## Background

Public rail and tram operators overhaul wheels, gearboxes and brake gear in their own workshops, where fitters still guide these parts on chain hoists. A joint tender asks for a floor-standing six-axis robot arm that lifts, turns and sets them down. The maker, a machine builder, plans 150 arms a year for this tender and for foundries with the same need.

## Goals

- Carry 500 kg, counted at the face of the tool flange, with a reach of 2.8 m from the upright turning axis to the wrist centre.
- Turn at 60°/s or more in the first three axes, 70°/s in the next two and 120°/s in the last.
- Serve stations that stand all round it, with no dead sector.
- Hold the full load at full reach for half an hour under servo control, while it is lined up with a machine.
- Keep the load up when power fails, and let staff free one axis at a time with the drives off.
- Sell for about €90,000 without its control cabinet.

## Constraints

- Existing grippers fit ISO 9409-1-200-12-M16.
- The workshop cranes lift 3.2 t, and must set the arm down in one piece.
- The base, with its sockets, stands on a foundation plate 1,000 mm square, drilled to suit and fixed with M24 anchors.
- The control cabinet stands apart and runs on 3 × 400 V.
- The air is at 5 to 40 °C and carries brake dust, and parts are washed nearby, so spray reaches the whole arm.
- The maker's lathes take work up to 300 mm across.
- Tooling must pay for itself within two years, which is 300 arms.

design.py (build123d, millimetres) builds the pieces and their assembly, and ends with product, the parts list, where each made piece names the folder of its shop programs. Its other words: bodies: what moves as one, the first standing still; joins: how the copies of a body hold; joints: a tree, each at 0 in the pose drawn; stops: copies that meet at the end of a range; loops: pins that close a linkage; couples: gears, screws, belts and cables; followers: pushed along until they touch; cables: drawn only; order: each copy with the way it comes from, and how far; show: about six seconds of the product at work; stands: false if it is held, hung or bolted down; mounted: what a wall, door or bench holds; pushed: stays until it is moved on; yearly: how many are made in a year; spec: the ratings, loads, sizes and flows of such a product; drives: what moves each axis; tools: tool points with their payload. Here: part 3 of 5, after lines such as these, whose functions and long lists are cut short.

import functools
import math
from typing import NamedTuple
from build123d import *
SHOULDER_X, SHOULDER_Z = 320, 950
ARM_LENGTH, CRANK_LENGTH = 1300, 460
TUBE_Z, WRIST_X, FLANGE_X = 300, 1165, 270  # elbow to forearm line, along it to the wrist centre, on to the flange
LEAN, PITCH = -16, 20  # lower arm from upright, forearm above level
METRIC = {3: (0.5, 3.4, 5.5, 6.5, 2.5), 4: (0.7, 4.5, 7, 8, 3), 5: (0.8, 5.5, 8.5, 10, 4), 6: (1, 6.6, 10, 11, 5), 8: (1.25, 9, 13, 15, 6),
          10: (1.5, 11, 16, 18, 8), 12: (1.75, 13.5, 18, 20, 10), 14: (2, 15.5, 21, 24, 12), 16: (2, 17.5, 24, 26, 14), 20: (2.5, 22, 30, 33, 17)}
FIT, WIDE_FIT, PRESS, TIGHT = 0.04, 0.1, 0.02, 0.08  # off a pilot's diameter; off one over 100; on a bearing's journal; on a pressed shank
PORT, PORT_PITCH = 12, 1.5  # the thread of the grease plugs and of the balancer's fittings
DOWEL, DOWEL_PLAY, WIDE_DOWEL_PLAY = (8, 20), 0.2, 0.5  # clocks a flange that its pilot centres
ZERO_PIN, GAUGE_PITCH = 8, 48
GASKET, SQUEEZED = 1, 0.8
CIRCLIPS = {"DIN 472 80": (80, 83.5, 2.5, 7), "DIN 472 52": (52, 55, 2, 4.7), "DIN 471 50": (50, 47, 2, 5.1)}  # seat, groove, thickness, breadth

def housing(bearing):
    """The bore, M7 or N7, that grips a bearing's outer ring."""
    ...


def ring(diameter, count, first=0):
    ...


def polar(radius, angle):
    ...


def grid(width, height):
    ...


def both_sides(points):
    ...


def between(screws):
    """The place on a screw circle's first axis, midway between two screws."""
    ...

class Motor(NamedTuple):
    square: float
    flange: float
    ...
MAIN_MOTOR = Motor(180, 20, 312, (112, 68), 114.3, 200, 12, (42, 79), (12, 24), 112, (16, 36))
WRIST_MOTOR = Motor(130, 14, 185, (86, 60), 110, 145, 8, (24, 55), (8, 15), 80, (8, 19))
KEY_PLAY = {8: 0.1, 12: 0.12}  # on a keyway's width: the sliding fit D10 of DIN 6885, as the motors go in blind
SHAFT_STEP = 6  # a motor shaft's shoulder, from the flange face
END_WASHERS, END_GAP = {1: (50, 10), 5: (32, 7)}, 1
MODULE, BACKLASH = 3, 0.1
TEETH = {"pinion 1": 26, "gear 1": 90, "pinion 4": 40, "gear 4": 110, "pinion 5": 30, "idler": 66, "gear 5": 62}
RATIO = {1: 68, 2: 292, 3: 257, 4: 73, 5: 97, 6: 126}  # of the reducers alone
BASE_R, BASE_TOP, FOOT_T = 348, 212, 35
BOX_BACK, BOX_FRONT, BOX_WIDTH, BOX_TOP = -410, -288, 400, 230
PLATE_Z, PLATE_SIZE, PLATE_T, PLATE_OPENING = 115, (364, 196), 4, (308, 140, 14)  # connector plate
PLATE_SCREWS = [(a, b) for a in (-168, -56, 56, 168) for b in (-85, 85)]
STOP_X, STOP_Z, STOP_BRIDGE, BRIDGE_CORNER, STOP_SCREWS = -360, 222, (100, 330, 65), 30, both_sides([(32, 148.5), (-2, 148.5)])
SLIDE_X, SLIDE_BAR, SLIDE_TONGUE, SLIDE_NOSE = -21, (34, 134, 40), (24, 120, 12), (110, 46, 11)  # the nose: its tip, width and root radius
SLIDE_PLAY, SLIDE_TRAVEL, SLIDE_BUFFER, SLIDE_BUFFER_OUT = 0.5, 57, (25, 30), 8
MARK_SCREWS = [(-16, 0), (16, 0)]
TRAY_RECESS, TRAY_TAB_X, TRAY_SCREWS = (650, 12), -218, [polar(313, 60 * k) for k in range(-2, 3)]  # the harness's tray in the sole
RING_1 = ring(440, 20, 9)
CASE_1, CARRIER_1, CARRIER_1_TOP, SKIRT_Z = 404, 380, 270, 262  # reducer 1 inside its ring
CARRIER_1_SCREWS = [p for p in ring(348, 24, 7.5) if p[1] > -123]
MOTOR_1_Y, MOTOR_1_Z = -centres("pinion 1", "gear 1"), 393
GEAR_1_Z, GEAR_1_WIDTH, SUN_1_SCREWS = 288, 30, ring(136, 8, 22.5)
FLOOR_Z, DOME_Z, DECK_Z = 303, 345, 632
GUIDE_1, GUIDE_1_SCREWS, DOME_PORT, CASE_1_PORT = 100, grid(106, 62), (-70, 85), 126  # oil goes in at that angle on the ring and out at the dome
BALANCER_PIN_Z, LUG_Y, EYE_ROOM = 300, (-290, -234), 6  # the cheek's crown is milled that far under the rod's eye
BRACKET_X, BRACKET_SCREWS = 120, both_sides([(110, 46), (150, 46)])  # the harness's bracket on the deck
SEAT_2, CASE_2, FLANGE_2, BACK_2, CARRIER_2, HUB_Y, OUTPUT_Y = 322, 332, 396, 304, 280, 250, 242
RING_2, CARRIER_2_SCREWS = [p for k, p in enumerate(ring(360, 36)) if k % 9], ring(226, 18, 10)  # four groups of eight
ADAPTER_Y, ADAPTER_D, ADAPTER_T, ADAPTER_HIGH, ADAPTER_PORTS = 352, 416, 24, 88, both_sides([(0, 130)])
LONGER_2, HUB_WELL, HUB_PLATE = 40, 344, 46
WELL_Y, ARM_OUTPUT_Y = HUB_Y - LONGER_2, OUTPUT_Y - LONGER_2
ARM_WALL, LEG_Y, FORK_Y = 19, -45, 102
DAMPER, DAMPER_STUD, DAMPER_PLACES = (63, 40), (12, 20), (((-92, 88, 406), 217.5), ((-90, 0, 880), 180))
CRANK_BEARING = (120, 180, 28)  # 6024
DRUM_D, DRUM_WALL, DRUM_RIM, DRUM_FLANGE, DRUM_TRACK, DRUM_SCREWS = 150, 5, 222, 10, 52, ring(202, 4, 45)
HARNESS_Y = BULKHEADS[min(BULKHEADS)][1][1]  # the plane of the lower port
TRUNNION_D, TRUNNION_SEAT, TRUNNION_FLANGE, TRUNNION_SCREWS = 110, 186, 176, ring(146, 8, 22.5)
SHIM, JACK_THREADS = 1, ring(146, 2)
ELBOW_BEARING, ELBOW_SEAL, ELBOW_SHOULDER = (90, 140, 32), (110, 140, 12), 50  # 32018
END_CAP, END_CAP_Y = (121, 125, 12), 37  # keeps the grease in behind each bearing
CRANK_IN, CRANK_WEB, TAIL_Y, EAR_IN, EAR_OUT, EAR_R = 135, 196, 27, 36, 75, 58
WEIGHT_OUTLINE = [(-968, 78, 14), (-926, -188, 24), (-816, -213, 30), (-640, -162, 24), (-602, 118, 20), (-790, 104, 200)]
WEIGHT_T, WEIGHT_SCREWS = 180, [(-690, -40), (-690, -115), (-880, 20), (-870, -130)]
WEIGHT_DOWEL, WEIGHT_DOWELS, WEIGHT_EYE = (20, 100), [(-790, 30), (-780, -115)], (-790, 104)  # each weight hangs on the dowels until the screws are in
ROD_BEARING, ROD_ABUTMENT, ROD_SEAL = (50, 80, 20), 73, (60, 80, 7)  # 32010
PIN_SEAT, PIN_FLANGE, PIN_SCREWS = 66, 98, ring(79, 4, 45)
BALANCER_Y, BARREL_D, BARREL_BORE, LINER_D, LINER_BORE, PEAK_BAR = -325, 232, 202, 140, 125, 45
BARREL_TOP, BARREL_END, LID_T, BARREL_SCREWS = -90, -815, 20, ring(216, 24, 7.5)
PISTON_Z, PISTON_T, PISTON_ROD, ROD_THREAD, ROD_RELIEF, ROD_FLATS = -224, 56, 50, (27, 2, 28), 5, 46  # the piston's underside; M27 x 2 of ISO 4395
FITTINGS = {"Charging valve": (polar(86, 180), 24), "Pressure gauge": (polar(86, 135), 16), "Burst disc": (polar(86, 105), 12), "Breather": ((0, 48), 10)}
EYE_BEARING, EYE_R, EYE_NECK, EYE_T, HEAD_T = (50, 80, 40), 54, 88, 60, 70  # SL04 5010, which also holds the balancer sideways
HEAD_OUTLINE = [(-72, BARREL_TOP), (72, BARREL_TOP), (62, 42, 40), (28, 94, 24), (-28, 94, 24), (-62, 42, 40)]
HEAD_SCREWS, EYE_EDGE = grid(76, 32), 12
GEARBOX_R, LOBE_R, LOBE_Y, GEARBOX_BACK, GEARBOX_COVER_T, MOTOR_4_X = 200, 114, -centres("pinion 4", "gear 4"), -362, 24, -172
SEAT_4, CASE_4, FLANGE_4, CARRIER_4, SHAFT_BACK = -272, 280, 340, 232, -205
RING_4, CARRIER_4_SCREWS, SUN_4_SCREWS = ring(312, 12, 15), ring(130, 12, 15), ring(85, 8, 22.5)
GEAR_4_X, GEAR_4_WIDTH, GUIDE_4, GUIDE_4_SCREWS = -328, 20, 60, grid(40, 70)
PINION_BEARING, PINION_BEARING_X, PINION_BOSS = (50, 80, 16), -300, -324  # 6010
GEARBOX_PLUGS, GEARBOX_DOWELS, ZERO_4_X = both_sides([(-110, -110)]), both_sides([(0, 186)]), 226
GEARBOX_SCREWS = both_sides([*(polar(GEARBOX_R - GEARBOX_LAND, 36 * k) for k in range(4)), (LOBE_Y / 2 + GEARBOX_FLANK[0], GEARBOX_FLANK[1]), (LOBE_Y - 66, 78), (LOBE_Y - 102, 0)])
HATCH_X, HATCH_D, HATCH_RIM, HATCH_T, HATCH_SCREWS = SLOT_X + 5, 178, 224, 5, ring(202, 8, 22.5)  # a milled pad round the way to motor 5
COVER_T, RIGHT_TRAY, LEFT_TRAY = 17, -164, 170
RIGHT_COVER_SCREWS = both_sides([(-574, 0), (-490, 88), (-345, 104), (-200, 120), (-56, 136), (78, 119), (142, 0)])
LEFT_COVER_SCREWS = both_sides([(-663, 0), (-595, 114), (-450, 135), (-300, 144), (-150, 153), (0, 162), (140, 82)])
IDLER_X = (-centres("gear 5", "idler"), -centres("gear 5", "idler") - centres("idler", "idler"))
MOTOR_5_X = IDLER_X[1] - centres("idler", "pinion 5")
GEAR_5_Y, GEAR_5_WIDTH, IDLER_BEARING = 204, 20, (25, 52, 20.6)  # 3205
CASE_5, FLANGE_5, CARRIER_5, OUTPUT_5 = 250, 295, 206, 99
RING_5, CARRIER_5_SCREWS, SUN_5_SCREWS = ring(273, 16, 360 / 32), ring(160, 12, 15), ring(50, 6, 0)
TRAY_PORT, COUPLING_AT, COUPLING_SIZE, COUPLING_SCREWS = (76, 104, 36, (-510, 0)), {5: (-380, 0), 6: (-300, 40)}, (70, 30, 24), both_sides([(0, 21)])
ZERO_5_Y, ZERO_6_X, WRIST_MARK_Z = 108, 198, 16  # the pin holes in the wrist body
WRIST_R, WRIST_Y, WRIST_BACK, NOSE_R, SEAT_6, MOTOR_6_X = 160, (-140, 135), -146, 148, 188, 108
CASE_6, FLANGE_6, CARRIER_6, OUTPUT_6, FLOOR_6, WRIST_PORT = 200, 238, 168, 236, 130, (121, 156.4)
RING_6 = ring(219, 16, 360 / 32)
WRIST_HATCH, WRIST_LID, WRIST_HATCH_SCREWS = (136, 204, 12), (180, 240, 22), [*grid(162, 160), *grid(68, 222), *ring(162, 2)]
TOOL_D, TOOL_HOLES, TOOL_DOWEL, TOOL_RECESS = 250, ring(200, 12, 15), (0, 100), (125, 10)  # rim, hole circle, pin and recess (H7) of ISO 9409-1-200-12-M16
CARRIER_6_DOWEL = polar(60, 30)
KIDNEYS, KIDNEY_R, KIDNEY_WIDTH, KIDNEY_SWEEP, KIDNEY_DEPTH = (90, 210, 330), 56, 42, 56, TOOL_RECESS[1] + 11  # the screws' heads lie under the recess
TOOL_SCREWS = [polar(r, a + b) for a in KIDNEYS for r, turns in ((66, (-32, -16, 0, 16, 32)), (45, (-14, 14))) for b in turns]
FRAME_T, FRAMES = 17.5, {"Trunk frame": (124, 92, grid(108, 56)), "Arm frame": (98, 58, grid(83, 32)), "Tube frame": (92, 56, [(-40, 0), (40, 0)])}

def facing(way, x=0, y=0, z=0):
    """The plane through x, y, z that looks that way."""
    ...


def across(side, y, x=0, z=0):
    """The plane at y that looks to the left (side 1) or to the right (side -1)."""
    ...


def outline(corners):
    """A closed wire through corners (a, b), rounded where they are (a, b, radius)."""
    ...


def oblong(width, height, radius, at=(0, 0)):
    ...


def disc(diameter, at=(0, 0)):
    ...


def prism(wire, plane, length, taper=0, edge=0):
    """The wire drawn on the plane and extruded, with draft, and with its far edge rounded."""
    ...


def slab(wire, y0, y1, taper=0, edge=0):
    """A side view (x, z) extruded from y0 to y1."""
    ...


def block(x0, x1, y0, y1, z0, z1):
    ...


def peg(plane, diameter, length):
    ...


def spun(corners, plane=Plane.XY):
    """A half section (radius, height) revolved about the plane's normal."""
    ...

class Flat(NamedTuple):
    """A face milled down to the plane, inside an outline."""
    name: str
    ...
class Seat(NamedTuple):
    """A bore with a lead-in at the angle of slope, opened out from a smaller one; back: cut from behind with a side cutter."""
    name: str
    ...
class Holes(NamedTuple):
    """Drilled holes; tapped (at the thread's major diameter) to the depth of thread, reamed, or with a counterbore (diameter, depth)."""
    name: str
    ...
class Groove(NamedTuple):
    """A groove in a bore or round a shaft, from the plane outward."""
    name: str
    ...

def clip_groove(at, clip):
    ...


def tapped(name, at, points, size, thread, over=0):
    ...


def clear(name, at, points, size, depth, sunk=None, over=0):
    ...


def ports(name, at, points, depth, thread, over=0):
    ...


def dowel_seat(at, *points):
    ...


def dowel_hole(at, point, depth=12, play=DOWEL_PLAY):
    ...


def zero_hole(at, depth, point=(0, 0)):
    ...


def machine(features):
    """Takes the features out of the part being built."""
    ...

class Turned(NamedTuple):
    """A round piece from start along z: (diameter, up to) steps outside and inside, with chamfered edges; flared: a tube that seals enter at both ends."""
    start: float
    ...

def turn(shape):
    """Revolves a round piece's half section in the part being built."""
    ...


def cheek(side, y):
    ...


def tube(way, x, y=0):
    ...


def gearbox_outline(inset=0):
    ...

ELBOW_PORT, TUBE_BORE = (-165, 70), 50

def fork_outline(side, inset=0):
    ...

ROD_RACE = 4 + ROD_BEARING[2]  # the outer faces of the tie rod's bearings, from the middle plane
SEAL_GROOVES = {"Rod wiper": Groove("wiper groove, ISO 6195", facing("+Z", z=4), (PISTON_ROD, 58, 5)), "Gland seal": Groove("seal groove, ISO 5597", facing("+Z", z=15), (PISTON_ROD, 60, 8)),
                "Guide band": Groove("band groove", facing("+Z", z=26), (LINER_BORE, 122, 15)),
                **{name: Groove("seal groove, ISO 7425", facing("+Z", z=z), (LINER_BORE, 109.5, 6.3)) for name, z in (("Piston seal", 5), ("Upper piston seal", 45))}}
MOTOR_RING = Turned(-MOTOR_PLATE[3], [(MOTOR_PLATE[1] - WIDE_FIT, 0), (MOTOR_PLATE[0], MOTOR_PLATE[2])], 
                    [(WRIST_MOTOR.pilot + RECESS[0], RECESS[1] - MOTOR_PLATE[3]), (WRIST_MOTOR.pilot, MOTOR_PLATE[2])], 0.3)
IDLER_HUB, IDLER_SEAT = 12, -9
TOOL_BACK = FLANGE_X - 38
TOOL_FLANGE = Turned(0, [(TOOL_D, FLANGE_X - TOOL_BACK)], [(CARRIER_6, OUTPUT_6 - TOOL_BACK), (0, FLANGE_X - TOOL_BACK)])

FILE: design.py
def tool_flange_cuts():
    face, thick = facing("+Z", z=FLANGE_X - TOOL_BACK), FLANGE_X - TOOL_BACK
    return [tapped("tool threads", face, TOOL_HOLES, 16, thick + 4), Holes("tool dowel", face, [TOOL_DOWEL], 12, 18, ream=True),
            clear("carrier screws", face.offset(-KIDNEY_DEPTH), TOOL_SCREWS, 10, thick - KIDNEY_DEPTH), dowel_seat(facing("-Z", z=OUTPUT_6 - TOOL_BACK), *flipped([CARRIER_6_DOWEL])),
            zero_hole(facing("+Y", 0, TOOL_D / 2, ZERO_6_X + GAUGE_PITCH - TOOL_BACK), 8), Seat("centring recess", face, *TOOL_RECESS)]


def kidney(angle):
    """The outline of a pocket for the carrier screws."""
    start, end, half = angle - KIDNEY_SWEEP / 2, angle + KIDNEY_SWEEP / 2, KIDNEY_WIDTH / 2
    outer, inner = ([Vector(polar(KIDNEY_R + side * half, a)) for a in (start, angle, end)[::side]] for side in (1, -1))
    tips = [Vector(polar(KIDNEY_R, a)) + Vector(polar(half, a + turn_)) for a, turn_ in ((end, 90), (start, -90))]
    return Wire([Edge.make_three_point_arc(*arc) for arc in (outer, (outer[2], tips[0], inner[0]), inner, (inner[2], tips[1], outer[0]))])


def make_tool_flange():
    with BuildPart() as flange:
        turn(TOOL_FLANGE)
        with BuildSketch(Plane.XY.offset(FLANGE_X - TOOL_BACK)):
            add([Face(kidney(angle)) for angle in KIDNEYS])
        extrude(amount=KIDNEY_DEPTH, dir=(0, 0, -1), mode=Mode.SUBTRACT)
        machine(tool_flange_cuts())
    return flange.part


# ---- Spur gears, 20 degrees; the teeth run from z = 0 to their width, with a tooth on +x
# 42CrMo4, induction-hardened; a gear shop then grinds the flanks to grade 5 of ISO 1328. They run at 11 (axis 1), 17 (axis 4) and 13 m/s (axis 5) at most,
# in a bath of VG 150 gear oil that they share with their reducer
class Gear(NamedTuple):
    teeth: int
    width: float
    blank: Turned
    key: tuple = ()  # width, top from the axis, from, to
    cuts: list = []


def tip(name):
    return MODULE * (TEETH[name] + 2)


def keyway(motor, start, end):
    return motor.key[0] + KEY_PLAY[motor.key[0]], motor.key[1] + 0.3, start, end


def clamped_pinion(axis, motor, width, hub, shoulder):
    """Its hub reaches to the shaft's shoulder, at that z, and the end washer lies in a counterbore under the teeth."""
    name, bore, room, grip = f"pinion {axis}", motor.shaft[0], END_WASHERS[axis][0] + 2, motor.shaft[1] - SHAFT_STEP + END_GAP
    if shoulder > 0:
        start, blank = shoulder - grip, Turned(0, [(tip(name), width), (hub, shoulder)], [(room, shoulder - grip), (bore, shoulder)], 0.5)
    else:
        start, blank = shoulder, Turned(shoulder, [(hub, 0), (tip(name), width)], [(bore, shoulder + grip), (room, width)], 0.5)
    return Gear(TEETH[name], width, blank, keyway(motor, start, start + grip))


PINION_1_Z = GEAR_1_Z - 1
PINION_4_END = MOTOR_4_X - 8 - GEAR_4_X + GEAR_4_WIDTH
PINION_4_KEYED = PINION_4_END - WRIST_MOTOR.shaft[1] + 8
PINION_4_CLIP = PINION_BEARING_X - GEAR_4_X + GEAR_4_WIDTH
GEARS = {
    "pinion 1": clamped_pinion(1, MAIN_MOTOR, GEAR_1_WIDTH + 2, 68, MOTOR_1_Z - SHAFT_STEP - PINION_1_Z),
    "gear 1": Gear(TEETH["gear 1"], GEAR_1_WIDTH, Turned(0, [(tip("gear 1"), GEAR_1_WIDTH)], [(116, GEAR_1_WIDTH - 9), (154, GEAR_1_WIDTH)], 0.5),
                   cuts=[clear("screws", facing("+Z", z=GEAR_1_WIDTH - 9), SUN_1_SCREWS, 8, GEAR_1_WIDTH - 9)]),
    "pinion 4": Gear(TEETH["pinion 4"], GEAR_4_WIDTH, Turned(0, [(tip("pinion 4"), GEAR_4_WIDTH), (58, PINION_4_CLIP - PINION_BEARING[2]), (PINION_BEARING[0] + PRESS, PINION_4_CLIP + 7), (46, PINION_4_END)],
                                                             [(34, PINION_4_KEYED), (WRIST_MOTOR.shaft[0], PINION_4_END)], 0.5),
                     keyway(WRIST_MOTOR, PINION_4_KEYED, PINION_4_END), [clip_groove(facing("+Z", z=PINION_4_CLIP), "DIN 471 50")]),
    "gear 4": Gear(TEETH["gear 4"], GEAR_4_WIDTH, Turned(0, [(tip("gear 4"), GEAR_4_WIDTH)], [(296, 10), (70, GEAR_4_WIDTH)], 0),
                   cuts=[clear("screws", facing("-Z", z=10), SUN_4_SCREWS, 6, GEAR_4_WIDTH - 10), Holes("lightening holes", facing("-Z", z=10), ring(240, 18), 25, GEAR_4_WIDTH - 9),
                         Seat("pilot bore", facing("+Z", z=GEAR_4_WIDTH), 70, GEAR_4_WIDTH - 9, lead=0.5)]),
    "pinion 5": clamped_pinion(5, WRIST_MOTOR, GEAR_5_WIDTH, 48, LEFT_TRAY + MOTOR_RING.start + SHAFT_STEP - GEAR_5_Y),
    "idler": Gear(TEETH["idler"], GEAR_5_WIDTH, Turned(-IDLER_HUB, [(72, 0), (tip("idler"), GEAR_5_WIDTH)], [(46, IDLER_SEAT), (housing(IDLER_BEARING), GEAR_5_WIDTH)], 0.5),
                  cuts=[Holes("lightening holes", facing("+Z", z=GEAR_5_WIDTH), ring(128, 6), 25, GEAR_5_WIDTH + 1),
                        clip_groove(facing("+Z", z=IDLER_SEAT + IDLER_BEARING[2]), "DIN 472 52")]),
    "gear 5": Gear(TEETH["gear 5"], GEAR_5_WIDTH, Turned(0, [(tip("gear 5"), GEAR_5_WIDTH)], [(30, GEAR_5_WIDTH - 7), (64, GEAR_5_WIDTH)], 0.5),
                   cuts=[clear("screws", facing("+Z", z=GEAR_5_WIDTH - 7), SUN_5_SCREWS, 6, GEAR_5_WIDTH - 7)])}


def tooth_gap(teeth):
    """The gap between the tooth on +x and the next."""
    pitch, pressure = MODULE * teeth / 2, math.radians(20)
    base, root, middle = pitch * math.cos(pressure), pitch - 1.25 * MODULE, 180 / teeth

    def half_gap(radius):
        roll = math.acos(min(base / radius, 1))
        tooth = (math.pi * MODULE / 2 - BACKLASH) / (2 * pitch) + math.tan(pressure) - pressure - math.tan(roll) + roll
        return middle - math.degrees(tooth)

    start = max(base, root)
    radii = [start + (pitch + 1.1 * MODULE - start) * k / 4 for k in range(5)]
    flanks = [[Vector(polar(r, middle + side * half_gap(r))) for r in radii] for side in (-1, 1)]
    floor = [Vector(polar(root, middle + side * half_gap(start))) for side in (-1, 1)] if root < base else []
    corners = [flanks[0][0], *floor, flanks[1][0]]
    return Face(Wire([*(Edge.make_spline(f) for f in flanks), Edge.make_line(flanks[0][-1], flanks[1][-1]), *(Edge.make_line(a, b) for a, b in zip(corners, corners[1:]))]))


def make_gear(name):
    gear = GEARS[name]
    with BuildPart() as wheel:
        turn(gear.blank)
        with BuildSketch(Plane.XY.offset(-0.5)):
            with PolarLocations(0, gear.teeth):
                add(tooth_gap(gear.teeth))
        extrude(amount=gear.width + 1, mode=Mode.SUBTRACT)
        if gear.key:
            width, top, start, end = gear.key
            add(block(0, top, -width / 2, width / 2, start, end), mode=Mode.SUBTRACT)
        machine(gear.cuts)
    return wheel.part


# ---- Pieces from plate and sheet, flat on z = 0
class Plate(NamedTuple):
    edge: Wire
    thick: float
    windows: list = []  # (diameter, centre)
    cuts: list = []
    rounded: float = 0  # radius on the upper face's edge
    openings: list = []


def eye_cuts(thick):
    face = facing("+Z", z=thick)
    return [Seat("bearing seat", face, housing(EYE_BEARING), (thick + EYE_BEARING[2]) / 2), Seat("cap bore", face.offset(-(thick + EYE_BEARING[2]) / 2), 70, (thick - EYE_BEARING[2]) / 2 + 1, lead=0),
            clip_groove(face.offset((EYE_BEARING[2] - thick) / 2), "DIN 472 80")]


def eye_outline(length=EYE_NECK, neck=29):
    """A drop: the flanks are tangent to the ring and end at the neck's face."""
    turn_ = math.degrees(math.atan2(length, neck) - math.acos(EYE_R / math.hypot(neck, length)))
    corners = [polar(EYE_R, turn_), (neck, length), (-neck, length), polar(EYE_R, 180 - turn_)]
    return Wire([Edge.make_three_point_arc(corners[3], (0, -EYE_R), corners[0]), *(Edge.make_line(a, b) for a, b in zip(corners, corners[1:]))])


SIGNAL_AT, SIGNAL_SCREWS, SIGNAL_D = (-10, 30), grid(49.2, 49.2), 52  # MIL-DTL-5015 shell size 36
POWER_AT, POWER_SCREWS, POWER_CUT = [(-70, 0), (-130, 0)], grid(32, 130), (35, 112)  # EN 175301-801 size 24B, for motors 1 to 3 and 4 to 6
SOCKET_BACK = 32
BOARD_AT, BOARD_SIZE, BOARD_T, BOARD_SCREWS, STANDOFF = (88, -12), (120, 70), 1.6, grid(110, 60), 10
BUTTONS, ENABLE_BUTTON, BOARD_PLUG = [(-40 + 16 * k, 14) for k in range(6)], (-53, 0), (0, -25)
BUTTON_COVER_AT, BUTTON_COVER, BUTTON_COVER_T, BUTTON_COVER_SCREWS = (88, -5), (128, 48), 2, grid(76, 38)
MARK_LINE = ((0, -7), (0, 7))
BATTERY_AT, BATTERY_SCREWS, EARTH_STUD = (88, 48), [(-48, 0), (48, 0)], (-10, -28)

# Each motor's power and signal cable: diameter, and place in the trunk; those of motors 4 to 6 in the lower arm, and of 5 and 6 in the forearm tube
CABLES = {(axis, signal): (7 if signal else 14 if axis < 4 else 10, (18 * ((2 * axis - 2 + signal) % 4) - 27, 18 - 18 * ((axis - 1) // 2))) for axis in RATIO for signal in (0, 1)}
ARM_CABLES = {(axis, signal): (14 * (5 - axis), 7 - 14 * signal) for axis in (4, 5, 6) for signal in (0, 1)}
TUBE_CABLES = {(axis, signal): (77 - 14 * axis, 7 - 14 * signal) for axis in (5, 6) for signal in (0, 1)}
PAIR, BUSH_T, BUSH_GRIP = ((7, 0), (-7, 0)), 8, 0.8  # a motor's two cables side by side; the rubber bushes that line their ports, and how much larger they are than their holes
CHEEK_CABLES = (14, 0)  # they pass the cheeks' ports above the middle, clear of motor 1


def moved(points, by):
    return [(a + by[0], b + by[1]) for a, b in points]


def flipped(corners):
    return [(a, -b, *radius) for a, b, *radius in reversed(corners)]


def clearances(points, size):
    return [(METRIC[size][1], p) for p in points]


def weight_cuts(side):
    """The dowel holes, and the thread of an eye bolt over the middle of mass."""
    return [Holes("dowel holes", facing("-Z"), [(a, side * b) for a, b in WEIGHT_DOWELS], WEIGHT_DOWEL[0] + DOWEL_PLAY, WEIGHT_DOWEL[1] / 2 - TAIL_Y + 2),
            tapped("eye bolt thread", across(-side, -side * WEIGHT_EYE[1], WEIGHT_EYE[0], WEIGHT_T / 2), [(0, 0)], 16, 30, over=2)]


SOCKET_SCREWS = [*moved(SIGNAL_SCREWS, SIGNAL_AT), *(p for at in POWER_AT for p in moved(POWER_SCREWS, at))]
PLATES = {
    # a solid iron casting is thicker than the foundry pours: two flame-cut slabs
    "right weight": Plate(outline(WEIGHT_OUTLINE), WEIGHT_T, rounded=12,
                          cuts=[tapped("screws", facing("-Z"), flipped(WEIGHT_SCREWS), 20, 34), Holes("fixture holes", facing("+Z", z=WEIGHT_T), WEIGHT_SCREWS[:2], 9, WEIGHT_T - 38), *weight_cuts(-1)]),
    "left weight": Plate(outline(flipped(WEIGHT_OUTLINE)), WEIGHT_T, rounded=12, cuts=[clear("screws", facing("+Z", z=WEIGHT_T), flipped(WEIGHT_SCREWS), 20, WEIGHT_T, 24), *weight_cuts(1)]),
    "balancer head": Plate(outline(HEAD_OUTLINE), HEAD_T, cuts=[*eye_cuts(HEAD_T), tapped("screws", facing("-Y", 0, BARREL_TOP, HEAD_T / 2), HEAD_SCREWS, 16, 26)]),
    "rod eye": Plate(eye_outline(), EYE_T, cuts=[*eye_cuts(EYE_T), Holes("rod's thread", facing("+Y", 0, EYE_NECK, EYE_T / 2), [(0, 0)], ROD_THREAD[0], 36, 32, fine=ROD_THREAD[1])]),
    "connector plate": Plate(oblong(*PLATE_SIZE, 10), PLATE_T,
                             [*clearances(PLATE_SCREWS, 6), (SIGNAL_D + 1, SIGNAL_AT), *((8, p) for p in moved([*BUTTONS, ENABLE_BUTTON], BOARD_AT))],
                             [tapped("socket, cover and battery screws", facing("+Z", z=PLATE_T),
                                     [*SOCKET_SCREWS, *moved(BUTTON_COVER_SCREWS, BUTTON_COVER_AT), *moved(BATTERY_SCREWS, BATTERY_AT)], 4, PLATE_T + 2),
                              Holes("standoffs", facing("+Z", z=PLATE_T), moved(BOARD_SCREWS, BOARD_AT), 4.2, PLATE_T + 1),
                              Holes("earth stud", facing("+Z", z=PLATE_T), [EARTH_STUD], 6, PLATE_T + 1)], openings=[oblong(*POWER_CUT, 2, at) for at in POWER_AT]),
    "plate gasket": Plate(oblong(*PLATE_SIZE, 10), GASKET, clearances(PLATE_SCREWS, 6), openings=[oblong(*PLATE_OPENING)]),
    "button cover": Plate(oblong(*BUTTON_COVER, 6), BUTTON_COVER_T, clearances(BUTTON_COVER_SCREWS, 4)),
    "button gasket": Plate(oblong(*BUTTON_COVER, 6), GASKET, clearances(BUTTON_COVER_SCREWS, 4), openings=[oblong(116, 26, 3)]),
    "fork hatch": Plate(disc(HATCH_RIM), HATCH_T, clearances(HATCH_SCREWS, 6)),
    "fork hatch gasket": Plate(disc(HATCH_RIM), GASKET, [*clearances(HATCH_SCREWS, 6), (HATCH_D, (0, 0))]),
    "wrist hatch": Plate(oblong(*WRIST_LID), HATCH_T, clearances(WRIST_HATCH_SCREWS, 6)),
    "wrist hatch gasket": Plate(oblong(*WRIST_LID), GASKET, clearances(WRIST_HATCH_SCREWS, 6), openings=[oblong(*WRIST_HATCH)]),
    "zero mark": Plate(oblong(46, 16, 3), 2, clearances(MARK_SCREWS, 5)),
    "trunnion shim": Plate(disc(TRUNNION_FLANGE), SHIM, [(TRUNNION_D + 1, (0, 0)), *clearances(TRUNNION_SCREWS + JACK_THREADS, 10)]),
    "fork gasket": Plate(fork_outline(1, 6), GASKET, clearances(LEFT_COVER_SCREWS, 8), openings=[fork_outline(1, 28)]),
    "right cover gasket": Plate(fork_outline(-1, 6), GASKET, clearances(RIGHT_COVER_SCREWS, 8), openings=[fork_outline(-1, 34)]),
    "gearbox gasket": Plate(gearbox_outline(1), GASKET, clearances(GEARBOX_SCREWS + GEARBOX_DOWELS, 8), openings=[gearbox_outline(23)]),
    # the bushes are slit from each hole to the rim with a knife, to take cables that have their plugs on; the slits aren't drawn
    "cheek bush": Plate(oblong(76 + BUSH_GRIP, 44 + BUSH_GRIP, 21 + BUSH_GRIP / 2), BUSH_T, [(CABLES[2, signal][0], at) for signal, at in enumerate(moved(PAIR, CHEEK_CABLES))]),
    "tube bush": Plate(disc(TUBE_BORE + BUSH_GRIP), BUSH_T, [(CABLES[cable][0], at) for cable, at in TUBE_CABLES.items()])}


def make_plate(name):
    plate = PLATES[name]
    with BuildPart() as piece:
        with BuildSketch():
            add(Face(plate.edge, plate.openings))
            for diameter, centre in plate.windows:
                with Locations(centre):
                    Circle(diameter / 2, mode=Mode.SUBTRACT)
        extrude(amount=plate.thick, dir=(0, 0, 1))
        if plate.rounded:
            fillet(piece.faces().sort_by(Axis.Z)[-1].edges(), plate.rounded)
        if name == "rod eye":
            fillet(piece.faces().sort_by(Axis.Z)[0].edges().sort_by(Axis.Y)[:-1], EYE_EDGE)
        for feature in plate.cuts:
            machine([feature])
        if name == "zero mark":
            add(block(-0.1, 0.1, MARK_LINE[0][1], MARK_LINE[1][1], plate.thick - 0.3, plate.thick), mode=Mode.SUBTRACT)
    return piece.part


def stop_bridge_cuts():
    """A channel for the slide, and over it the groove that guides its tongue, with a grease port."""
    (wide, long, high), channel, floor = STOP_BRIDGE, 2 * (SLIDE_TRAVEL + SLIDE_BUFFER_OUT) + SLIDE_BAR[1], SLIDE_BAR[2] + SLIDE_PLAY
    top, roof = facing("+Z", z=high), high - floor - SLIDE_TONGUE[2]
    return [Flat("channel", facing("-Z", z=floor), oblong(wide + 44, channel, 11), floor),
            Flat("guide groove", facing("-Z", SLIDE_X, 0, high - roof), oblong(SLIDE_TONGUE[0] + SLIDE_PLAY, channel, 7), SLIDE_TONGUE[2]),
            clear("screws", top, STOP_SCREWS, 16, high, 16), ports("grease port", top, [(SLIDE_X, 0)], roof + 6, roof + 3)]


def stop_slide_cuts():
    return [Seat("buffer pocket", across(side, side * SLIDE_BAR[1] / 2, SLIDE_X, SLIDE_BAR[2] / 2), SLIDE_BUFFER[0] - 0.5, SLIDE_BUFFER[1] - SLIDE_BUFFER_OUT, lead=0.5) for side in (-1, 1)]


def make_stop_slide():
    (wide, long, high), (nose_tip, nose, root) = SLIDE_BAR, SLIDE_NOSE
    back, front = SLIDE_X - wide / 2, SLIDE_X + wide / 2
    with BuildPart() as slide:
        add(prism(outline(both_sides([(nose_tip, nose / 2), (front, nose / 2, root), (front, long / 2), (back, long / 2)])), Plane.XY, high))
        with Locations((SLIDE_X, 0, high)):
            Box(*SLIDE_TONGUE, align=(Align.CENTER, Align.CENTER, Align.MIN))
        machine(stop_slide_cuts())
    return slide.part


def make_stop_bridge():
    with BuildPart() as bridge:
        Box(*STOP_BRIDGE, align=(Align.CENTER, Align.CENTER, Align.MIN))
        chamfer(bridge.edges().filter_by(Axis.Z).group_by(Axis.X)[0], BRIDGE_CORNER)
        machine(stop_bridge_cuts())
    return bridge.part


# ---- What carries the harness where it moves
class Holder(NamedTuple):
    """A sheet whose foot lies on z = 0, toward +x. A forked tab is bent up at x = 0, and carries a cable frame on its back."""
    foot: Wire  # from the bend on
    screws: list
    frame: str
    centre: tuple  # of the frame: y, z
    tab: float  # width
    fork: tuple  # width, and depth under the frame's centre

    @property
    def top(self):
        return self.centre[1] + FRAMES[self.frame][1] / 2

    @property
    def back(self):
        return facing("-X", 0, *self.centre)

    def holes(self):
        return tapped("frame screws", self.back, FRAMES[self.frame][2], 5, HOLDER_T + 2)


HOLDER_T, HOLDER_R = 4, 4
HOLDER_BEND = HOLDER_T + HOLDER_R


def tray_outline():
    radius = TRAY_RECESS[0] / 2 - 1
    half = math.sqrt(radius ** 2 - (TRAY_TAB_X + 2 * HOLDER_BEND) ** 2)
    ends = [(2 * HOLDER_BEND, side * half) for side in (-1, 1)]
    return Wire([Edge.make_three_point_arc(ends[0], (radius - TRAY_TAB_X, 0), ends[1]), Edge.make_line(ends[1], ends[0])])


HOLDERS = {"tray": Holder(tray_outline(), moved(TRAY_SCREWS, (-TRAY_TAB_X, 0)), "Trunk frame", (-55, 55), 140, (84, 32)),
           "bracket": Holder(outline(both_sides([(165, 58, 10), (2 * HOLDER_BEND, 58)])), BRACKET_SCREWS, "Arm frame", (0, 40), 116, (56, 18))}


def make_holder(name):
    holder = HOLDERS[name]
    (y, z), (wide, deep) = holder.centre, holder.fork
    with BuildPart() as sheet:
        add(prism(holder.foot, Plane.XY, HOLDER_T))
        add(slab(outline([(2 * HOLDER_BEND, 0), (2 * HOLDER_BEND, HOLDER_T), (HOLDER_T, HOLDER_T, HOLDER_R), (HOLDER_T, holder.top), (0, holder.top), (0, 0, HOLDER_BEND)]),
                 y - holder.tab / 2, y + holder.tab / 2))
        with BuildSketch(facing("+X", 0, y, z - deep)):
            RectangleRounded(wide, 2 * holder.top, 8, align=(Align.CENTER, Align.MIN))
        extrude(amount=HOLDER_T, mode=Mode.SUBTRACT)
        machine([holder.holes(), clear("screws", facing("+Z", z=HOLDER_T), holder.screws, 6, HOLDER_T)])
    return sheet.part


DRUM_CHEEKS = [HARNESS_Y - LEG_Y + side * DRUM_TRACK / 2 for side in (-1, 1)]
CABLE_DRUM = Turned(0, [(DRUM_RIM, DRUM_CHEEKS[1] + DRUM_WALL)], [(CRANK_BEARING[1], 2), (DRUM_D - 2 * DRUM_WALL, DRUM_CHEEKS[1] + DRUM_WALL)])


def drum_cuts():
    """The screws' holes pass through both cheeks, for the driver."""
    end = CABLE_DRUM.outside[-1][1]
    return [Groove("track", facing("+Z", z=DRUM_CHEEKS[0]), (DRUM_RIM, DRUM_D, DRUM_TRACK)),
            Groove("neck", facing("+Z", z=DRUM_FLANGE), (DRUM_RIM, DRUM_D, DRUM_CHEEKS[0] - DRUM_WALL - DRUM_FLANGE)),
            Holes("driver's way", facing("+Z", z=end), DRUM_SCREWS, METRIC[6][3], DRUM_TRACK + 2 * DRUM_WALL + 1), clear("screws", facing("-Z"), DRUM_SCREWS, 6, DRUM_FLANGE)]


def make_cable_drum():
    """It turns with the lower arm, clear of the crank's stub."""
    with BuildPart() as drum:
        turn(CABLE_DRUM)
        machine(drum_cuts())
    return drum.part


def make_brake_board():
    with BuildPart() as board:
        with BuildSketch():
            Rectangle(*BOARD_SIZE)
            with Locations(*BOARD_SCREWS):
                Circle(1.6, mode=Mode.SUBTRACT)
        extrude(amount=BOARD_T)
    return board.part


# ---- Bought pieces
@functools.cache
def make_screw(size, length):
    """ISO 4762."""
    _, _, head, _, key = METRIC[size]
    lead = min(0.6, 0.12 * size)
    with BuildPart() as screw:
        add(spun([(0, -length), (size / 2 - lead, -length), (size / 2, lead - length), (size / 2, 0), (head / 2, 0), (head / 2, 0.9 * size), (0.44 * head, size), (0, size)]))
        with BuildSketch(Plane.XY.offset(size)):
            RegularPolygon(key / 2, 6, major_radius=False)
        extrude(amount=-0.55 * size, mode=Mode.SUBTRACT)
    return screw.part


@functools.cache
def make_set_screw(size, length):
    """A headless screw with a hexagon socket."""
    with BuildPart() as screw:
        add(spun([(0, -length), (size / 2 - 0.6, -length), (size / 2, 0.6 - length), (size / 2, 0), (0, 0)]))
        with BuildSketch():
            RegularPolygon(size / 4, 6, major_radius=False)
        extrude(amount=-0.39 * min(size, length), mode=Mode.SUBTRACT)
    return screw.part


def make_round(start, outside, inside=(), edge=0.5):
    with BuildPart() as piece:
        turn(Turned(start, outside, list(inside), edge))
    return piece.part


def make_ring(bore, outside, width):
    return make_round(0, [(outside, width)], [(bore, width)])


def make_o_ring(bore, cord):
    with BuildPart() as o_ring:
        Torus((bore + cord) / 2, cord / 2)
    return o_ring.part


def make_lip_seal(bore, outside, width):
    lip, rim = bore / 2, outside / 2
    with BuildPart() as seal:
        add(spun([(rim, 0), (rim, width), (lip + 1.5, width), (lip - 0.2, 2), (lip + 0.6, 0.5), (lip + 3.5, 0.5), (lip + 3.5, width - 2), (rim - 2, width - 2), (rim - 2, 0)]))
    return seal.part


def make_race(size, outer, tapered=False):
    """A bearing's outer ring, or its inner ring with the balls or rollers; tapered rollers are thickest at z = width."""
    bore, outside, width = size[0] / 2, size[1] / 2, size[2]
    low, high = (bore + share * (outside - bore) for share in ((0.6, 0.82) if tapered else (0.62, 0.62)))
    crown = [] if tapered else [(low, 0.3 * width), (low + 0.14 * (outside - bore), width / 2), (low, 0.7 * width)]
    track = [(low, 0), *crown, (high, width)]
    with BuildPart() as race:
        if outer:
            add(spun([(outside - 1, 0), (outside, 1), (outside, width - 1), (outside - 1, width), *((r + 0.05, z) for r, z in track[::-1])]))
        else:
            add(spun([(bore + 1, width), (bore, width - 1), (bore, 1), (bore + 1, 0), *track]))
    return race.part


def make_dowel(diameter, length):
    """ISO 2338."""
    return make_round(0, [(diameter, length)], edge=diameter / 10)


def make_standoff():
    return make_round(0, [(4.2, STANDOFF)], [(3, STANDOFF)], 0.1)


def make_lock_nut():
    """KM9."""
    with BuildPart() as nut:
        turn(Turned(0, [(65, 10)], [(45, 10)]))
        with PolarLocations(32.5, 4):
            Box(5, 6, 24, mode=Mode.SUBTRACT)
    return nut.part


def make_buffer(pin):
    """Stretched over its stop pin."""
    return make_round(3, [(pin.nose + 2 * pin.sleeve, pin.reach - 1)], [(pin.nose - 0.5, pin.reach - 1)])


def make_damper():
    (d, high), (stud, long) = DAMPER, DAMPER_STUD
    with BuildPart() as damper:
        add(spun([(0, -long), (stud / 2 - 0.6, -long), (stud / 2, 0.6 - long), (stud / 2, 0), (d / 2, 0), (d / 2, high, 4), (0, high)]))
    return damper.part


def make_groove_ring(name):
    """A seal, whose lip is drawn into what it runs on, or the guide band, which has play."""
    seat, floor, width = SEAL_GROOVES[name].sizes
    lip = seat - 0.1 if name == "Guide band" else seat + 0.16 * (seat - floor)
    return make_round(0.1, [(max(lip, floor), width - 0.1)], [(min(lip, floor), width - 0.1)])


def make_fitting(name):
    """A stud with a captive seal, a hexagon and a cap; the gauge's dial looks back."""
    with BuildPart() as fitting:
        turn(Turned(-10, [(PORT, 0), (14, FITTINGS[name][1])], edge=0.6))
        with BuildSketch():
            RegularPolygon(8.5, 6, major_radius=False)
        extrude(amount=6)
        if name == "Pressure gauge":
            add(prism(disc(40), facing("-X", 10, 0, FITTINGS[name][1] + 17), 22, edge=1.5))
    return fitting.part


def make_cable_frame(name, places):
    long, wide, screws = FRAMES[name]
    with BuildPart() as frame:
        with BuildSketch():
            RectangleRounded(long, wide, 5)
            for diameter, centre in [*clearances(screws, 5), *((CABLES[cable][0], at) for cable, at in places.items())]:
                with Locations(centre):
                    Circle(diameter / 2, mode=Mode.SUBTRACT)
        extrude(amount=FRAME_T)
    return frame.part


def make_coupling():
    """Header and plug, mated; the cables come in at both ends."""
    long, wide, high = COUPLING_SIZE
    with BuildPart() as coupling:
        with BuildSketch():
            RectangleRounded(16, 52, 4)
            with Locations(*COUPLING_SCREWS):
                Circle(METRIC[4][1] / 2, mode=Mode.SUBTRACT)
        extrude(amount=4)
        add(prism(oblong(long, wide, 2), Plane.XY, high, edge=1.5))
    return coupling.part


def make_circlip(name):
    seat, floor, thick, breadth = CIRCLIPS[name]
    free = floor + math.copysign(2 * breadth, seat - floor)
    with BuildPart() as clip:
        with BuildSketch():
            Circle(max(floor, free) / 2)
            Circle(min(floor, free) / 2, mode=Mode.SUBTRACT)
            with Locations((seat / 2, 0)):
                Rectangle(4 * breadth, 4, mode=Mode.SUBTRACT)
            with Locations(*both_sides([polar((floor + free) / 4, 600 / seat)])):
                Circle(1.25, mode=Mode.SUBTRACT)
        extrude(amount=thick)
    return clip.part


def make_end_cap():
    """A steel cup whose rubber skin is larger than its bore."""
    bore, outside, width = END_CAP
    return make_round(0, [(outside + 0.4, width)], [(0, 2), (bore, width)])


def make_earth_nut():
    """ISO 7040 M6."""
    with BuildPart() as nut:
        add(spun([(3, 0), (5, 0), (5.8, 0.62), (5.8, 4.58), (5, 5.2), (4.7, 5.2), (4.7, 6.2), (4, 7), (3, 7)]))
        with BuildSketch():
            RegularPolygon(5, 6, major_radius=False)
        extrude(amount=7, mode=Mode.INTERSECT)
    return nut.part


def make_ring_terminal():
    with BuildPart() as terminal:
        with BuildSketch():
            Circle(5.5)
            Rectangle(13.5, 4, align=(Align.MIN, Align.CENTER))
            Circle(3.25, mode=Mode.SUBTRACT)
        extrude(amount=1)
        add(peg(facing("+X", 7.5, 0, 3), 5.6, 6))
    return terminal.part


def make_signal_socket():
    with BuildPart() as socket:
        turn(Turned(-SOCKET_BACK, [(SIGNAL_D, 0), (57, 28)], [(0, 8), (48, 28)]))
        with BuildSketch():
            RectangleRounded(63.5, 63.5, 6)
            with Locations(*SIGNAL_SCREWS):
                Circle(METRIC[4][1] / 2, mode=Mode.SUBTRACT)
        extrude(amount=4)
        add(block(-2, 2, 21, 25, 8, 26))  # key
    return socket.part


def make_power_socket():
    wide, long = POWER_CUT
    with BuildPart() as socket:
        with BuildSketch():
            RectangleRounded(43, 140, 4)
            with Locations(*POWER_SCREWS):
                Circle(METRIC[4][1] / 2, mode=Mode.SUBTRACT)
        extrude(amount=4)
        add([prism(oblong(43, 120, 4), Plane.XY, 27), prism(oblong(wide - 1, long - 1, 3), Plane.XY, -SOCKET_BACK)])
        add(prism(oblong(wide, long, 2), Plane.XY.offset(10), 20), mode=Mode.SUBTRACT)
        add(block(wide / 2 - 3, wide / 2 + 1, 30, 34, 10, 25))  # key
    return socket.part


def make_battery():
    with BuildPart() as pack:
        with BuildSketch():
            RectangleRounded(110, 40, 5)
            with Locations(*BATTERY_SCREWS):
                Circle(METRIC[4][1] / 2, mode=Mode.SUBTRACT)
        extrude(amount=4)
        add(prism(oblong(80, 38, 5), Plane.XY, 34, edge=3))
    return pack.part


def motor_rooms(motor):
    """Where the stator's bore and the brake's room begin and end, from the flange face."""
    return (-motor.flange - 12, -0.72 * motor.length), (-0.78 * motor.length, 8 - motor.length)


def plug_box(motor):
    """The box on -y that carries the two keyed sockets: width, height, length."""
    return (76, 46, 104) if motor is MAIN_MOTOR else (44, 26, 44)


def motor_sockets(motor):
    """The mouths of the power and the encoder socket; they look toward the flange."""
    width, high, long = plug_box(motor)
    return [Vector(side * width / 4, -(motor.square + high) / 2, long + 22 - motor.length) for side in (1, -1)]


def make_motor_stator(motor):
    (front, back), (brake_front, _), half, (width, high, long) = *motor_rooms(motor), motor.square / 2, plug_box(motor)
    screws = ring(motor.circle, 4, 45)
    with BuildPart() as stator:
        with BuildSketch(Plane.XY.offset(-motor.length)) as square:
            Rectangle(motor.square, motor.square)
            chamfer(square.vertices(), motor.square / 11)
        extrude(amount=motor.length)
        with BuildSketch(Plane.XY.offset(-motor.length)):
            with PolarLocations(motor.circle / 2 + 10, 4, 45):
                SlotCenterToCenter(20, METRIC[motor.screw][2] + 4)
        extrude(amount=motor.length - motor.flange, mode=Mode.SUBTRACT)
        add(peg(Plane.XY, motor.pilot - FIT, 4))
        add(prism(oblong(width, long, 5), facing("-Y", 0, -half + 1, long / 2 + 8 - motor.length), high + 1, edge=3))
        add([peg(Plane(p), 0.4 * width, -16) for p in motor_sockets(motor)])
        add([peg(Plane(p), METRIC[motor.screw][1], -motor.flange) for p in screws], mode=Mode.SUBTRACT)
        journal, bore, room = motor.shaft[0] / 2 + 4.05, motor.rotor / 2 + 1, half - 24
        add(spun([(0, 5), (journal, 5), (journal, front), (bore, front), (bore, back), (journal, back), (journal, brake_front), (room, brake_front),
                  (room, -motor.length), (0, -motor.length)]), mode=Mode.SUBTRACT)
    return stator.part


def centre_hole(motor):
    return Holes("", facing("+Z", z=motor.shaft[1]), [(0, 0)], *motor.centre)


def make_motor_rotor(motor):
    (front, back), (d, length), (key, top) = motor_rooms(motor)[0], motor.shaft, motor.key
    with BuildPart() as rotor:
        turn(Turned(-motor.length - 30, [(16, -motor.length + 6), (d + 8, back + 0.1), (motor.rotor, front - 0.1), (d + 8, SHAFT_STEP), (d - PRESS, length)], edge=0.6))
        add(prism(oblong(length - 26, key - FIT, key / 2 - 0.5), Plane((d / 4, 0, length / 2 + 9), x_dir=(0, 0, 1), z_dir=(1, 0, 0)), top - d / 4))
        machine([centre_hole(motor)])
    return rotor.part


def make_motor_brake(motor):
    start, end = motor_rooms(motor)[1]
    return make_round(end - 8, [(motor.square - 48, start)], [(motor.shaft[0] + 8.4, start)])


def make_motor_encoder(motor):
    d, length = motor.cap
    with BuildPart() as encoder:
        add(spun([(8.2, 0), (motor.square / 2 - 12, 0), (motor.square / 2 - 12, -12, 3), (d / 2 + 1, -12), (d / 2 - 1, -length, 8), (0, -length), (0, 4 - length),
                  (d / 2 - 5, 4 - length), (d / 2 - 5, -12), (24, -12), (24, -34), (8.2, -34)], Plane.XY.offset(-motor.length)))
        with Locations(facing("-Z", z=-motor.length - 11.5)):
            with PolarLocations((motor.square + d) / 4 - 6, 4, 45):
                add(make_screw(5 if motor is MAIN_MOTOR else 3, 6))
    return encoder.part


class Reducer(NamedTuple):
    """A cycloidal reducer along z, which points to its output."""
    case: Turned
    carrier: Turned
    sun: Turned
    case_holes: Holes
    carrier_holes: Holes
    sun_holes: Holes = None
    motor: Motor = None  # whose keyed shaft goes straight into the input gear


def grooved(diameter, at, end):
    """Steps of a pilot with the groove of a 4 mm O-ring."""
    return [(diameter - WIDE_FIT, at - 2.8), (diameter - 6, at + 2.8), (diameter - WIDE_FIT, end)]


def ribbed(diameter, start, end, last, inside=False, rib=12):
    """Steps of a running diameter with its main bearing between start and end."""
    play, running = 0.1 * inside, diameter + (FIT if inside else -WIDE_FIT)
    return [(running, start - play), (diameter + rib + play, end + play), (running, last)]


def reducer_tapped(name, at, points, size, depth):
    return Holes(name, at, points, size, depth)


def shoulder_reducer(longer):
    bearing, case, output = 44 + longer, 64 + longer, SEAT_2 - OUTPUT_Y + longer
    return Reducer(Turned(-80, [*grooved(BACK_2, -44, SEAT_2 - ADAPTER_Y), (FLANGE_2, 0), *grooved(CASE_2, 16, case)], ribbed(CARRIER_2, -40, bearing, case, True), 0.5),
                   Turned(-80, ribbed(CARRIER_2, -40, bearing, output), [*ribbed(64, -10, 10, 30, True, 8), (0, output)], 0.5),
                   Turned(-104, ribbed(64, -10, 10, 28, rib=8), [(MAIN_MOTOR.shaft[0], -36), (0, 28)], 0.5),
                   clear("", facing("+Z"), RING_2, 12, 30), clear("", facing("-Z", z=-80), CARRIER_2_SCREWS, 16, 80 + output, 30), motor=MAIN_MOTOR)


FACE_SEAL_1 = 300
REDUCERS = {
    1: Reducer(Turned(-100, [*grooved(CASE_1, -16, 0), (480, 26), (CASE_1, 48)], ribbed(CARRIER_1, -60, 20, 48, True), 0.5),
               Turned(-100, ribbed(CARRIER_1, -60, 20, CARRIER_1_TOP - BASE_TOP), [(GUIDE_1, -80.8), (GUIDE_1 + 6, -75.2), (GUIDE_1, -62), *ribbed(156, -20, 0, CARRIER_1_TOP - BASE_TOP, True, 8)], 0.5),
               Turned(-58, [*ribbed(156, -20, 0, GEAR_1_Z - BASE_TOP, rib=8), (116 - FIT, GEAR_1_Z - BASE_TOP + 6)], [(106, GEAR_1_Z - BASE_TOP + 6)], 0.5),
               clear("", facing("+Z", z=26), RING_1, 16, 26), reducer_tapped("", facing("+Z", z=CARRIER_1_TOP - BASE_TOP), CARRIER_1_SCREWS, 16, 34),
               reducer_tapped("", facing("+Z", z=GEAR_1_Z - BASE_TOP), SUN_1_SCREWS, 8, 18)),
    2: shoulder_reducer(LONGER_2),
    3: shoulder_reducer(0),
    4: Reducer(Turned(-35, [(252, -25), (FLANGE_4, 0), *grooved(CASE_4, 12, 57)], ribbed(CARRIER_4, -15, 40, 57, True), 0.5),
               Turned(-35, ribbed(CARRIER_4, -15, 40, 72), [*ribbed(96, -10, 10, 30, True, 6), (62, 57), (80, SHAFT_BACK - SEAT_4), (158, 72)], 0.5),
               Turned(GEAR_4_X - SEAT_4 - 5, [(70 - FIT, GEAR_4_X - SEAT_4), *ribbed(96, -10, 10, 28, rib=6)], [(63, 28)], 0.5),
               clear("", facing("+Z"), RING_4, 12, 25), clear("", facing("-Z", z=-35), CARRIER_4_SCREWS, 14, 107, 22),
               reducer_tapped("", facing("-Z", z=GEAR_4_X - SEAT_4), SUN_4_SCREWS, 6, 17)),
    5: Reducer(Turned(-28, [(222, -22), (FLANGE_5, 0), *grooved(CASE_5, 12, 60)], ribbed(CARRIER_5, -10, 45, 60, True), 0.5),
               Turned(-28, ribbed(CARRIER_5, -10, 45, LEFT_TRAY - OUTPUT_5), [*ribbed(70, 0, 20, 40, True, 6), (0, LEFT_TRAY - OUTPUT_5)], 0.5),
               Turned(LEFT_TRAY - GEAR_5_Y - 5, [(30 - FIT, LEFT_TRAY - GEAR_5_Y), *ribbed(70, 0, 20, 38, rib=6)], edge=0.5),
               clear("", facing("+Z"), RING_5, 10, 22), clear("", facing("-Z", z=-28), CARRIER_5_SCREWS, 12, 99, 14),
               reducer_tapped("", facing("-Z", z=LEFT_TRAY - GEAR_5_Y), SUN_5_SCREWS, 6, 18)),
    6: Reducer(Turned(-55, [*grooved(CASE_6, -15, 0), (FLANGE_6, 22), (196, 40)], ribbed(CARRIER_6, -40, 25, 40, True), 0.5),
               Turned(-55, ribbed(CARRIER_6, -40, 25, OUTPUT_6 - SEAT_6), [*ribbed(44, -20, -5, 10, True, 6), (0, OUTPUT_6 - SEAT_6)], 0.5),
               Turned(-72, ribbed(44, -20, -5, 8, rib=6), [(WRIST_MOTOR.shaft[0], -22), (0, 8)], 0.5),
               clear("", facing("+Z", z=22), RING_6, 10, 22), reducer_tapped("", facing("+Z", z=OUTPUT_6 - SEAT_6), TOOL_SCREWS, 10, 21), motor=WRIST_MOTOR)}


OUTPUTS = {1: (CARRIER_1_TOP - BASE_TOP, between(CARRIER_1_SCREWS)), 2: (SEAT_2 - ARM_OUTPUT_Y, between(CARRIER_2_SCREWS)),
           3: (SEAT_2 - OUTPUT_Y, between(CARRIER_2_SCREWS)), 4: (SHAFT_BACK - SEAT_4, between(CARRIER_4_SCREWS)),
           5: (LEFT_TRAY - OUTPUT_5, between(CARRIER_5_SCREWS)), 6: (OUTPUT_6 - SEAT_6, CARRIER_6_DOWEL)}  # each carrier's face, and its dowel
CASE_1_INLET = Holes("", Plane((*polar(240, CASE_1_PORT), 13), z_dir=(*polar(1, CASE_1_PORT), 0)), [(0, 0)], PORT, 40, fine=PORT_PITCH)


def make_reducer_case(axis):
    holes = REDUCERS[axis].case_holes
    with BuildPart() as case:
        turn(REDUCERS[axis].case)
        machine([holes, dowel_hole(facing("-Z" if axis in (1, 6) else "+Z"), between(holes.points), holes.depth if axis in (2, 3) else 12, WIDE_DOWEL_PLAY), *[CASE_1_INLET] * (axis == 1)])
    return case.part


def make_reducer_carrier(axis):
    with BuildPart() as carrier:
        turn(REDUCERS[axis].carrier)
        machine([REDUCERS[axis].carrier_holes, dowel_hole(facing("+Z", z=OUTPUTS[axis][0]), OUTPUTS[axis][1], play=WIDE_DOWEL_PLAY if axis in MAIN_AXES else DOWEL_PLAY)])
        if axis == 1:
            top, inner = CARRIER_1_TOP - BASE_TOP, FACE_SEAL_1 / 2 + 0.3
            add(spun([(inner, top + 1), (inner, top - 3), (inner + 5.4, top - 3), (inner + 5.4, top + 1)]), mode=Mode.SUBTRACT)
    return carrier.part


def make_reducer_input(axis):
    unit = REDUCERS[axis]
    with BuildPart() as sun:
        turn(unit.sun)
        if unit.motor:
            width, top, start, end = keyway(unit.motor, unit.sun.start, unit.sun.inside[0][1])
            add(block(0, top, -width / 2, width / 2, start, end), mode=Mode.SUBTRACT)
        else:
            machine([unit.sun_holes])
    return sun.part


# ---- Where everything stands
SHOULDER = Pos(SHOULDER_X, 0, SHOULDER_Z)
ARM, CRANK = SHOULDER * Rot(0, LEAN, 0), SHOULDER * Rot(0, -PITCH, 0)
ELBOW = Pos((ARM * Pos(0, 0, ARM_LENGTH)).position) * Rot(0, -PITCH, 0)
WRIST = ELBOW * Pos(WRIST_X, 0, TUBE_Z)
TIE = Pos((CRANK * Pos(-CRANK_LENGTH, 0, 0)).position) * Rot(0, LEAN, 0)
BALANCER_FOOT = Vector(SHOULDER_X, 0, SHOULDER_Z + BALANCER_PIN_Z)
BALANCER = Pos(ELBOW.position) * Pos(0, BALANCER_Y, 0) * Rot(0, math.degrees(math.atan2(ELBOW.position.X - BALANCER_FOOT.X, ELBOW.position.Z - BALANCER_FOOT.Z)), 0)
FLOOR, FLIP, SIDES = Location(), Rot(180, 0, 0), (-1, 1)


def on(frame, plane):
    return frame * plane.location


def lift(frame, z):
    return frame * Pos(0, 0, z)


def spots(frame, points, z=0):
    return [frame * Pos(a, b, z) for a, b in points]


def meshed(driver, angle, follower, toward):
    """The follower's turn, where it lies in that direction from a driver that is turned by angle."""
    return toward + 180 + (180 - (angle - toward) * TEETH[driver]) / TEETH[follower]


PLATE = on(FLOOR, facing("-X", BOX_BACK - SQUEEZED, 0, PLATE_Z))
BOARD = PLATE * Pos(*BOARD_AT, PLATE_T - STANDOFF - BOARD_T)
BATTERY = PLATE * Pos(*BATTERY_AT, 0) * FLIP
BUTTON_GUARD = PLATE * Pos(*BUTTON_COVER_AT, PLATE_T + SQUEEZED)
STOP = Pos(STOP_X, 0, STOP_Z)
SLIDE_BUFFERS = [on(STOP, pocket.at.offset(-pocket.depth)) for pocket in stop_slide_cuts()]
CASE = {1: Pos(0, 0, BASE_TOP), 2: on(SHOULDER, across(1, -SEAT_2)), 3: on(SHOULDER, across(-1, SEAT_2)), 4: on(ELBOW, tube("+X", SEAT_4)),
        5: on(WRIST, facing("-Y", y=LEFT_TRAY)), 6: on(WRIST, facing("+X", SEAT_6))}
CARRIER = {**CASE, 2: on(ARM, across(1, -SEAT_2)), 3: on(CRANK, across(-1, SEAT_2))}
ADAPTERS = [on(FLOOR, cheek(side, ADAPTER_Y)) for side in SIDES]
GEAR_1, GEAR_4, GEAR_5 = Pos(0, 0, GEAR_1_Z), on(ELBOW, tube("+X", GEAR_4_X - GEAR_4_WIDTH)), on(WRIST, facing("+Y", y=GEAR_5_Y))
TURN_1, TURN_4, TURN_IDLER = meshed("gear 1", 0, "pinion 1", -90), meshed("gear 4", 0, "pinion 4", 180), meshed("gear 5", 0, "idler", 180)
TURN_IDLERS = (TURN_IDLER, meshed("idler", TURN_IDLER, "idler", 180))
TURN_5 = meshed("idler", TURN_IDLERS[1], "pinion 5", 180)

PINION_1, PINION_4 = Pos(0, MOTOR_1_Y, PINION_1_Z) * Rot(0, 0, TURN_1), GEAR_4 * Pos(LOBE_Y, 0, 0) * Rot(0, 0, TURN_4)
PINION_5, IDLERS = GEAR_5 * Pos(MOTOR_5_X, 0, 0) * Rot(0, 0, TURN_5), [GEAR_5 * Pos(x, 0, 0) * Rot(0, 0, a) for x, a in zip(IDLER_X, TURN_IDLERS)]
IDLER_PINS, MOTOR_RING_AT = [on(WRIST, facing("+Y", x, LEFT_TRAY)) for x in IDLER_X], on(WRIST, facing("+Y", MOTOR_5_X, LEFT_TRAY))
STATOR = {1: on(FLOOR, facing("-Z", 0, MOTOR_1_Y, MOTOR_1_Z)) * Rot(0, 0, 90), 2: lift(CASE[2], SEAT_2 - ADAPTER_Y - ADAPTER_HIGH) * Rot(0, 0, 180), 3: lift(CASE[3], SEAT_2 - ADAPTER_Y - ADAPTER_HIGH),
          4: on(ELBOW, tube("-X", MOTOR_4_X, LOBE_Y)) * Rot(0, 0, 180), 5: lift(MOTOR_RING_AT, MOTOR_RING.start) * Rot(0, 0, -90), 6: on(WRIST, facing("+X", MOTOR_6_X))}
ROTOR = {1: STATOR[1] * Rot(0, 0, -90 - TURN_1), 2: STATOR[2] * Rot(0, 0, 180), 3: STATOR[3], 4: STATOR[4] * Rot(0, 0, 180 - TURN_4), 5: STATOR[5] * Rot(0, 0, 90 + TURN_5), 6: STATOR[6]}
MAIN_AXES, WRIST_AXES = (1, 2, 3), (4, 5, 6)
WASHER_AT = {axis: lift(ROTOR[axis], motor.shaft[1] + END_GAP) for axis, motor in ((1, MAIN_MOTOR), (5, WRIST_MOTOR))}
GUIDE_1_AT, GEARBOX_COVER = on(FLOOR, facing("-Z", z=DOME_Z)), on(ELBOW, tube("-X", GEARBOX_BACK - SQUEEZED))
GUIDE_4_AT = lift(GEARBOX_COVER, GEARBOX_COVER_T - 2) * FLIP
STUB, WEIGHTS = on(CRANK, across(-1, CRANK_WEB)), [on(CRANK, across(side, side * TAIL_Y)) for side in SIDES]
TRUNNIONS = [on(ARM, across(side, side * TRUNNION_SEAT, 0, ARM_LENGTH)) for side in SIDES]
ELBOW_RACES = [on(ELBOW, across(side, side * ELBOW_SHOULDER)) for side in SIDES]
ROD_PINS = [on(link, across(1, -PIN_SEAT, -CRANK_LENGTH)) for link in (CRANK, ELBOW)]
ROD_RACES = [on(TIE, across(side, side * (ROD_RACE - ROD_BEARING[2]), 0, z)) for z in (0, ARM_LENGTH) for side in SIDES]
FOOT_PIN = on(Pos(BALANCER_FOOT), across(-1, LUG_Y[0]))
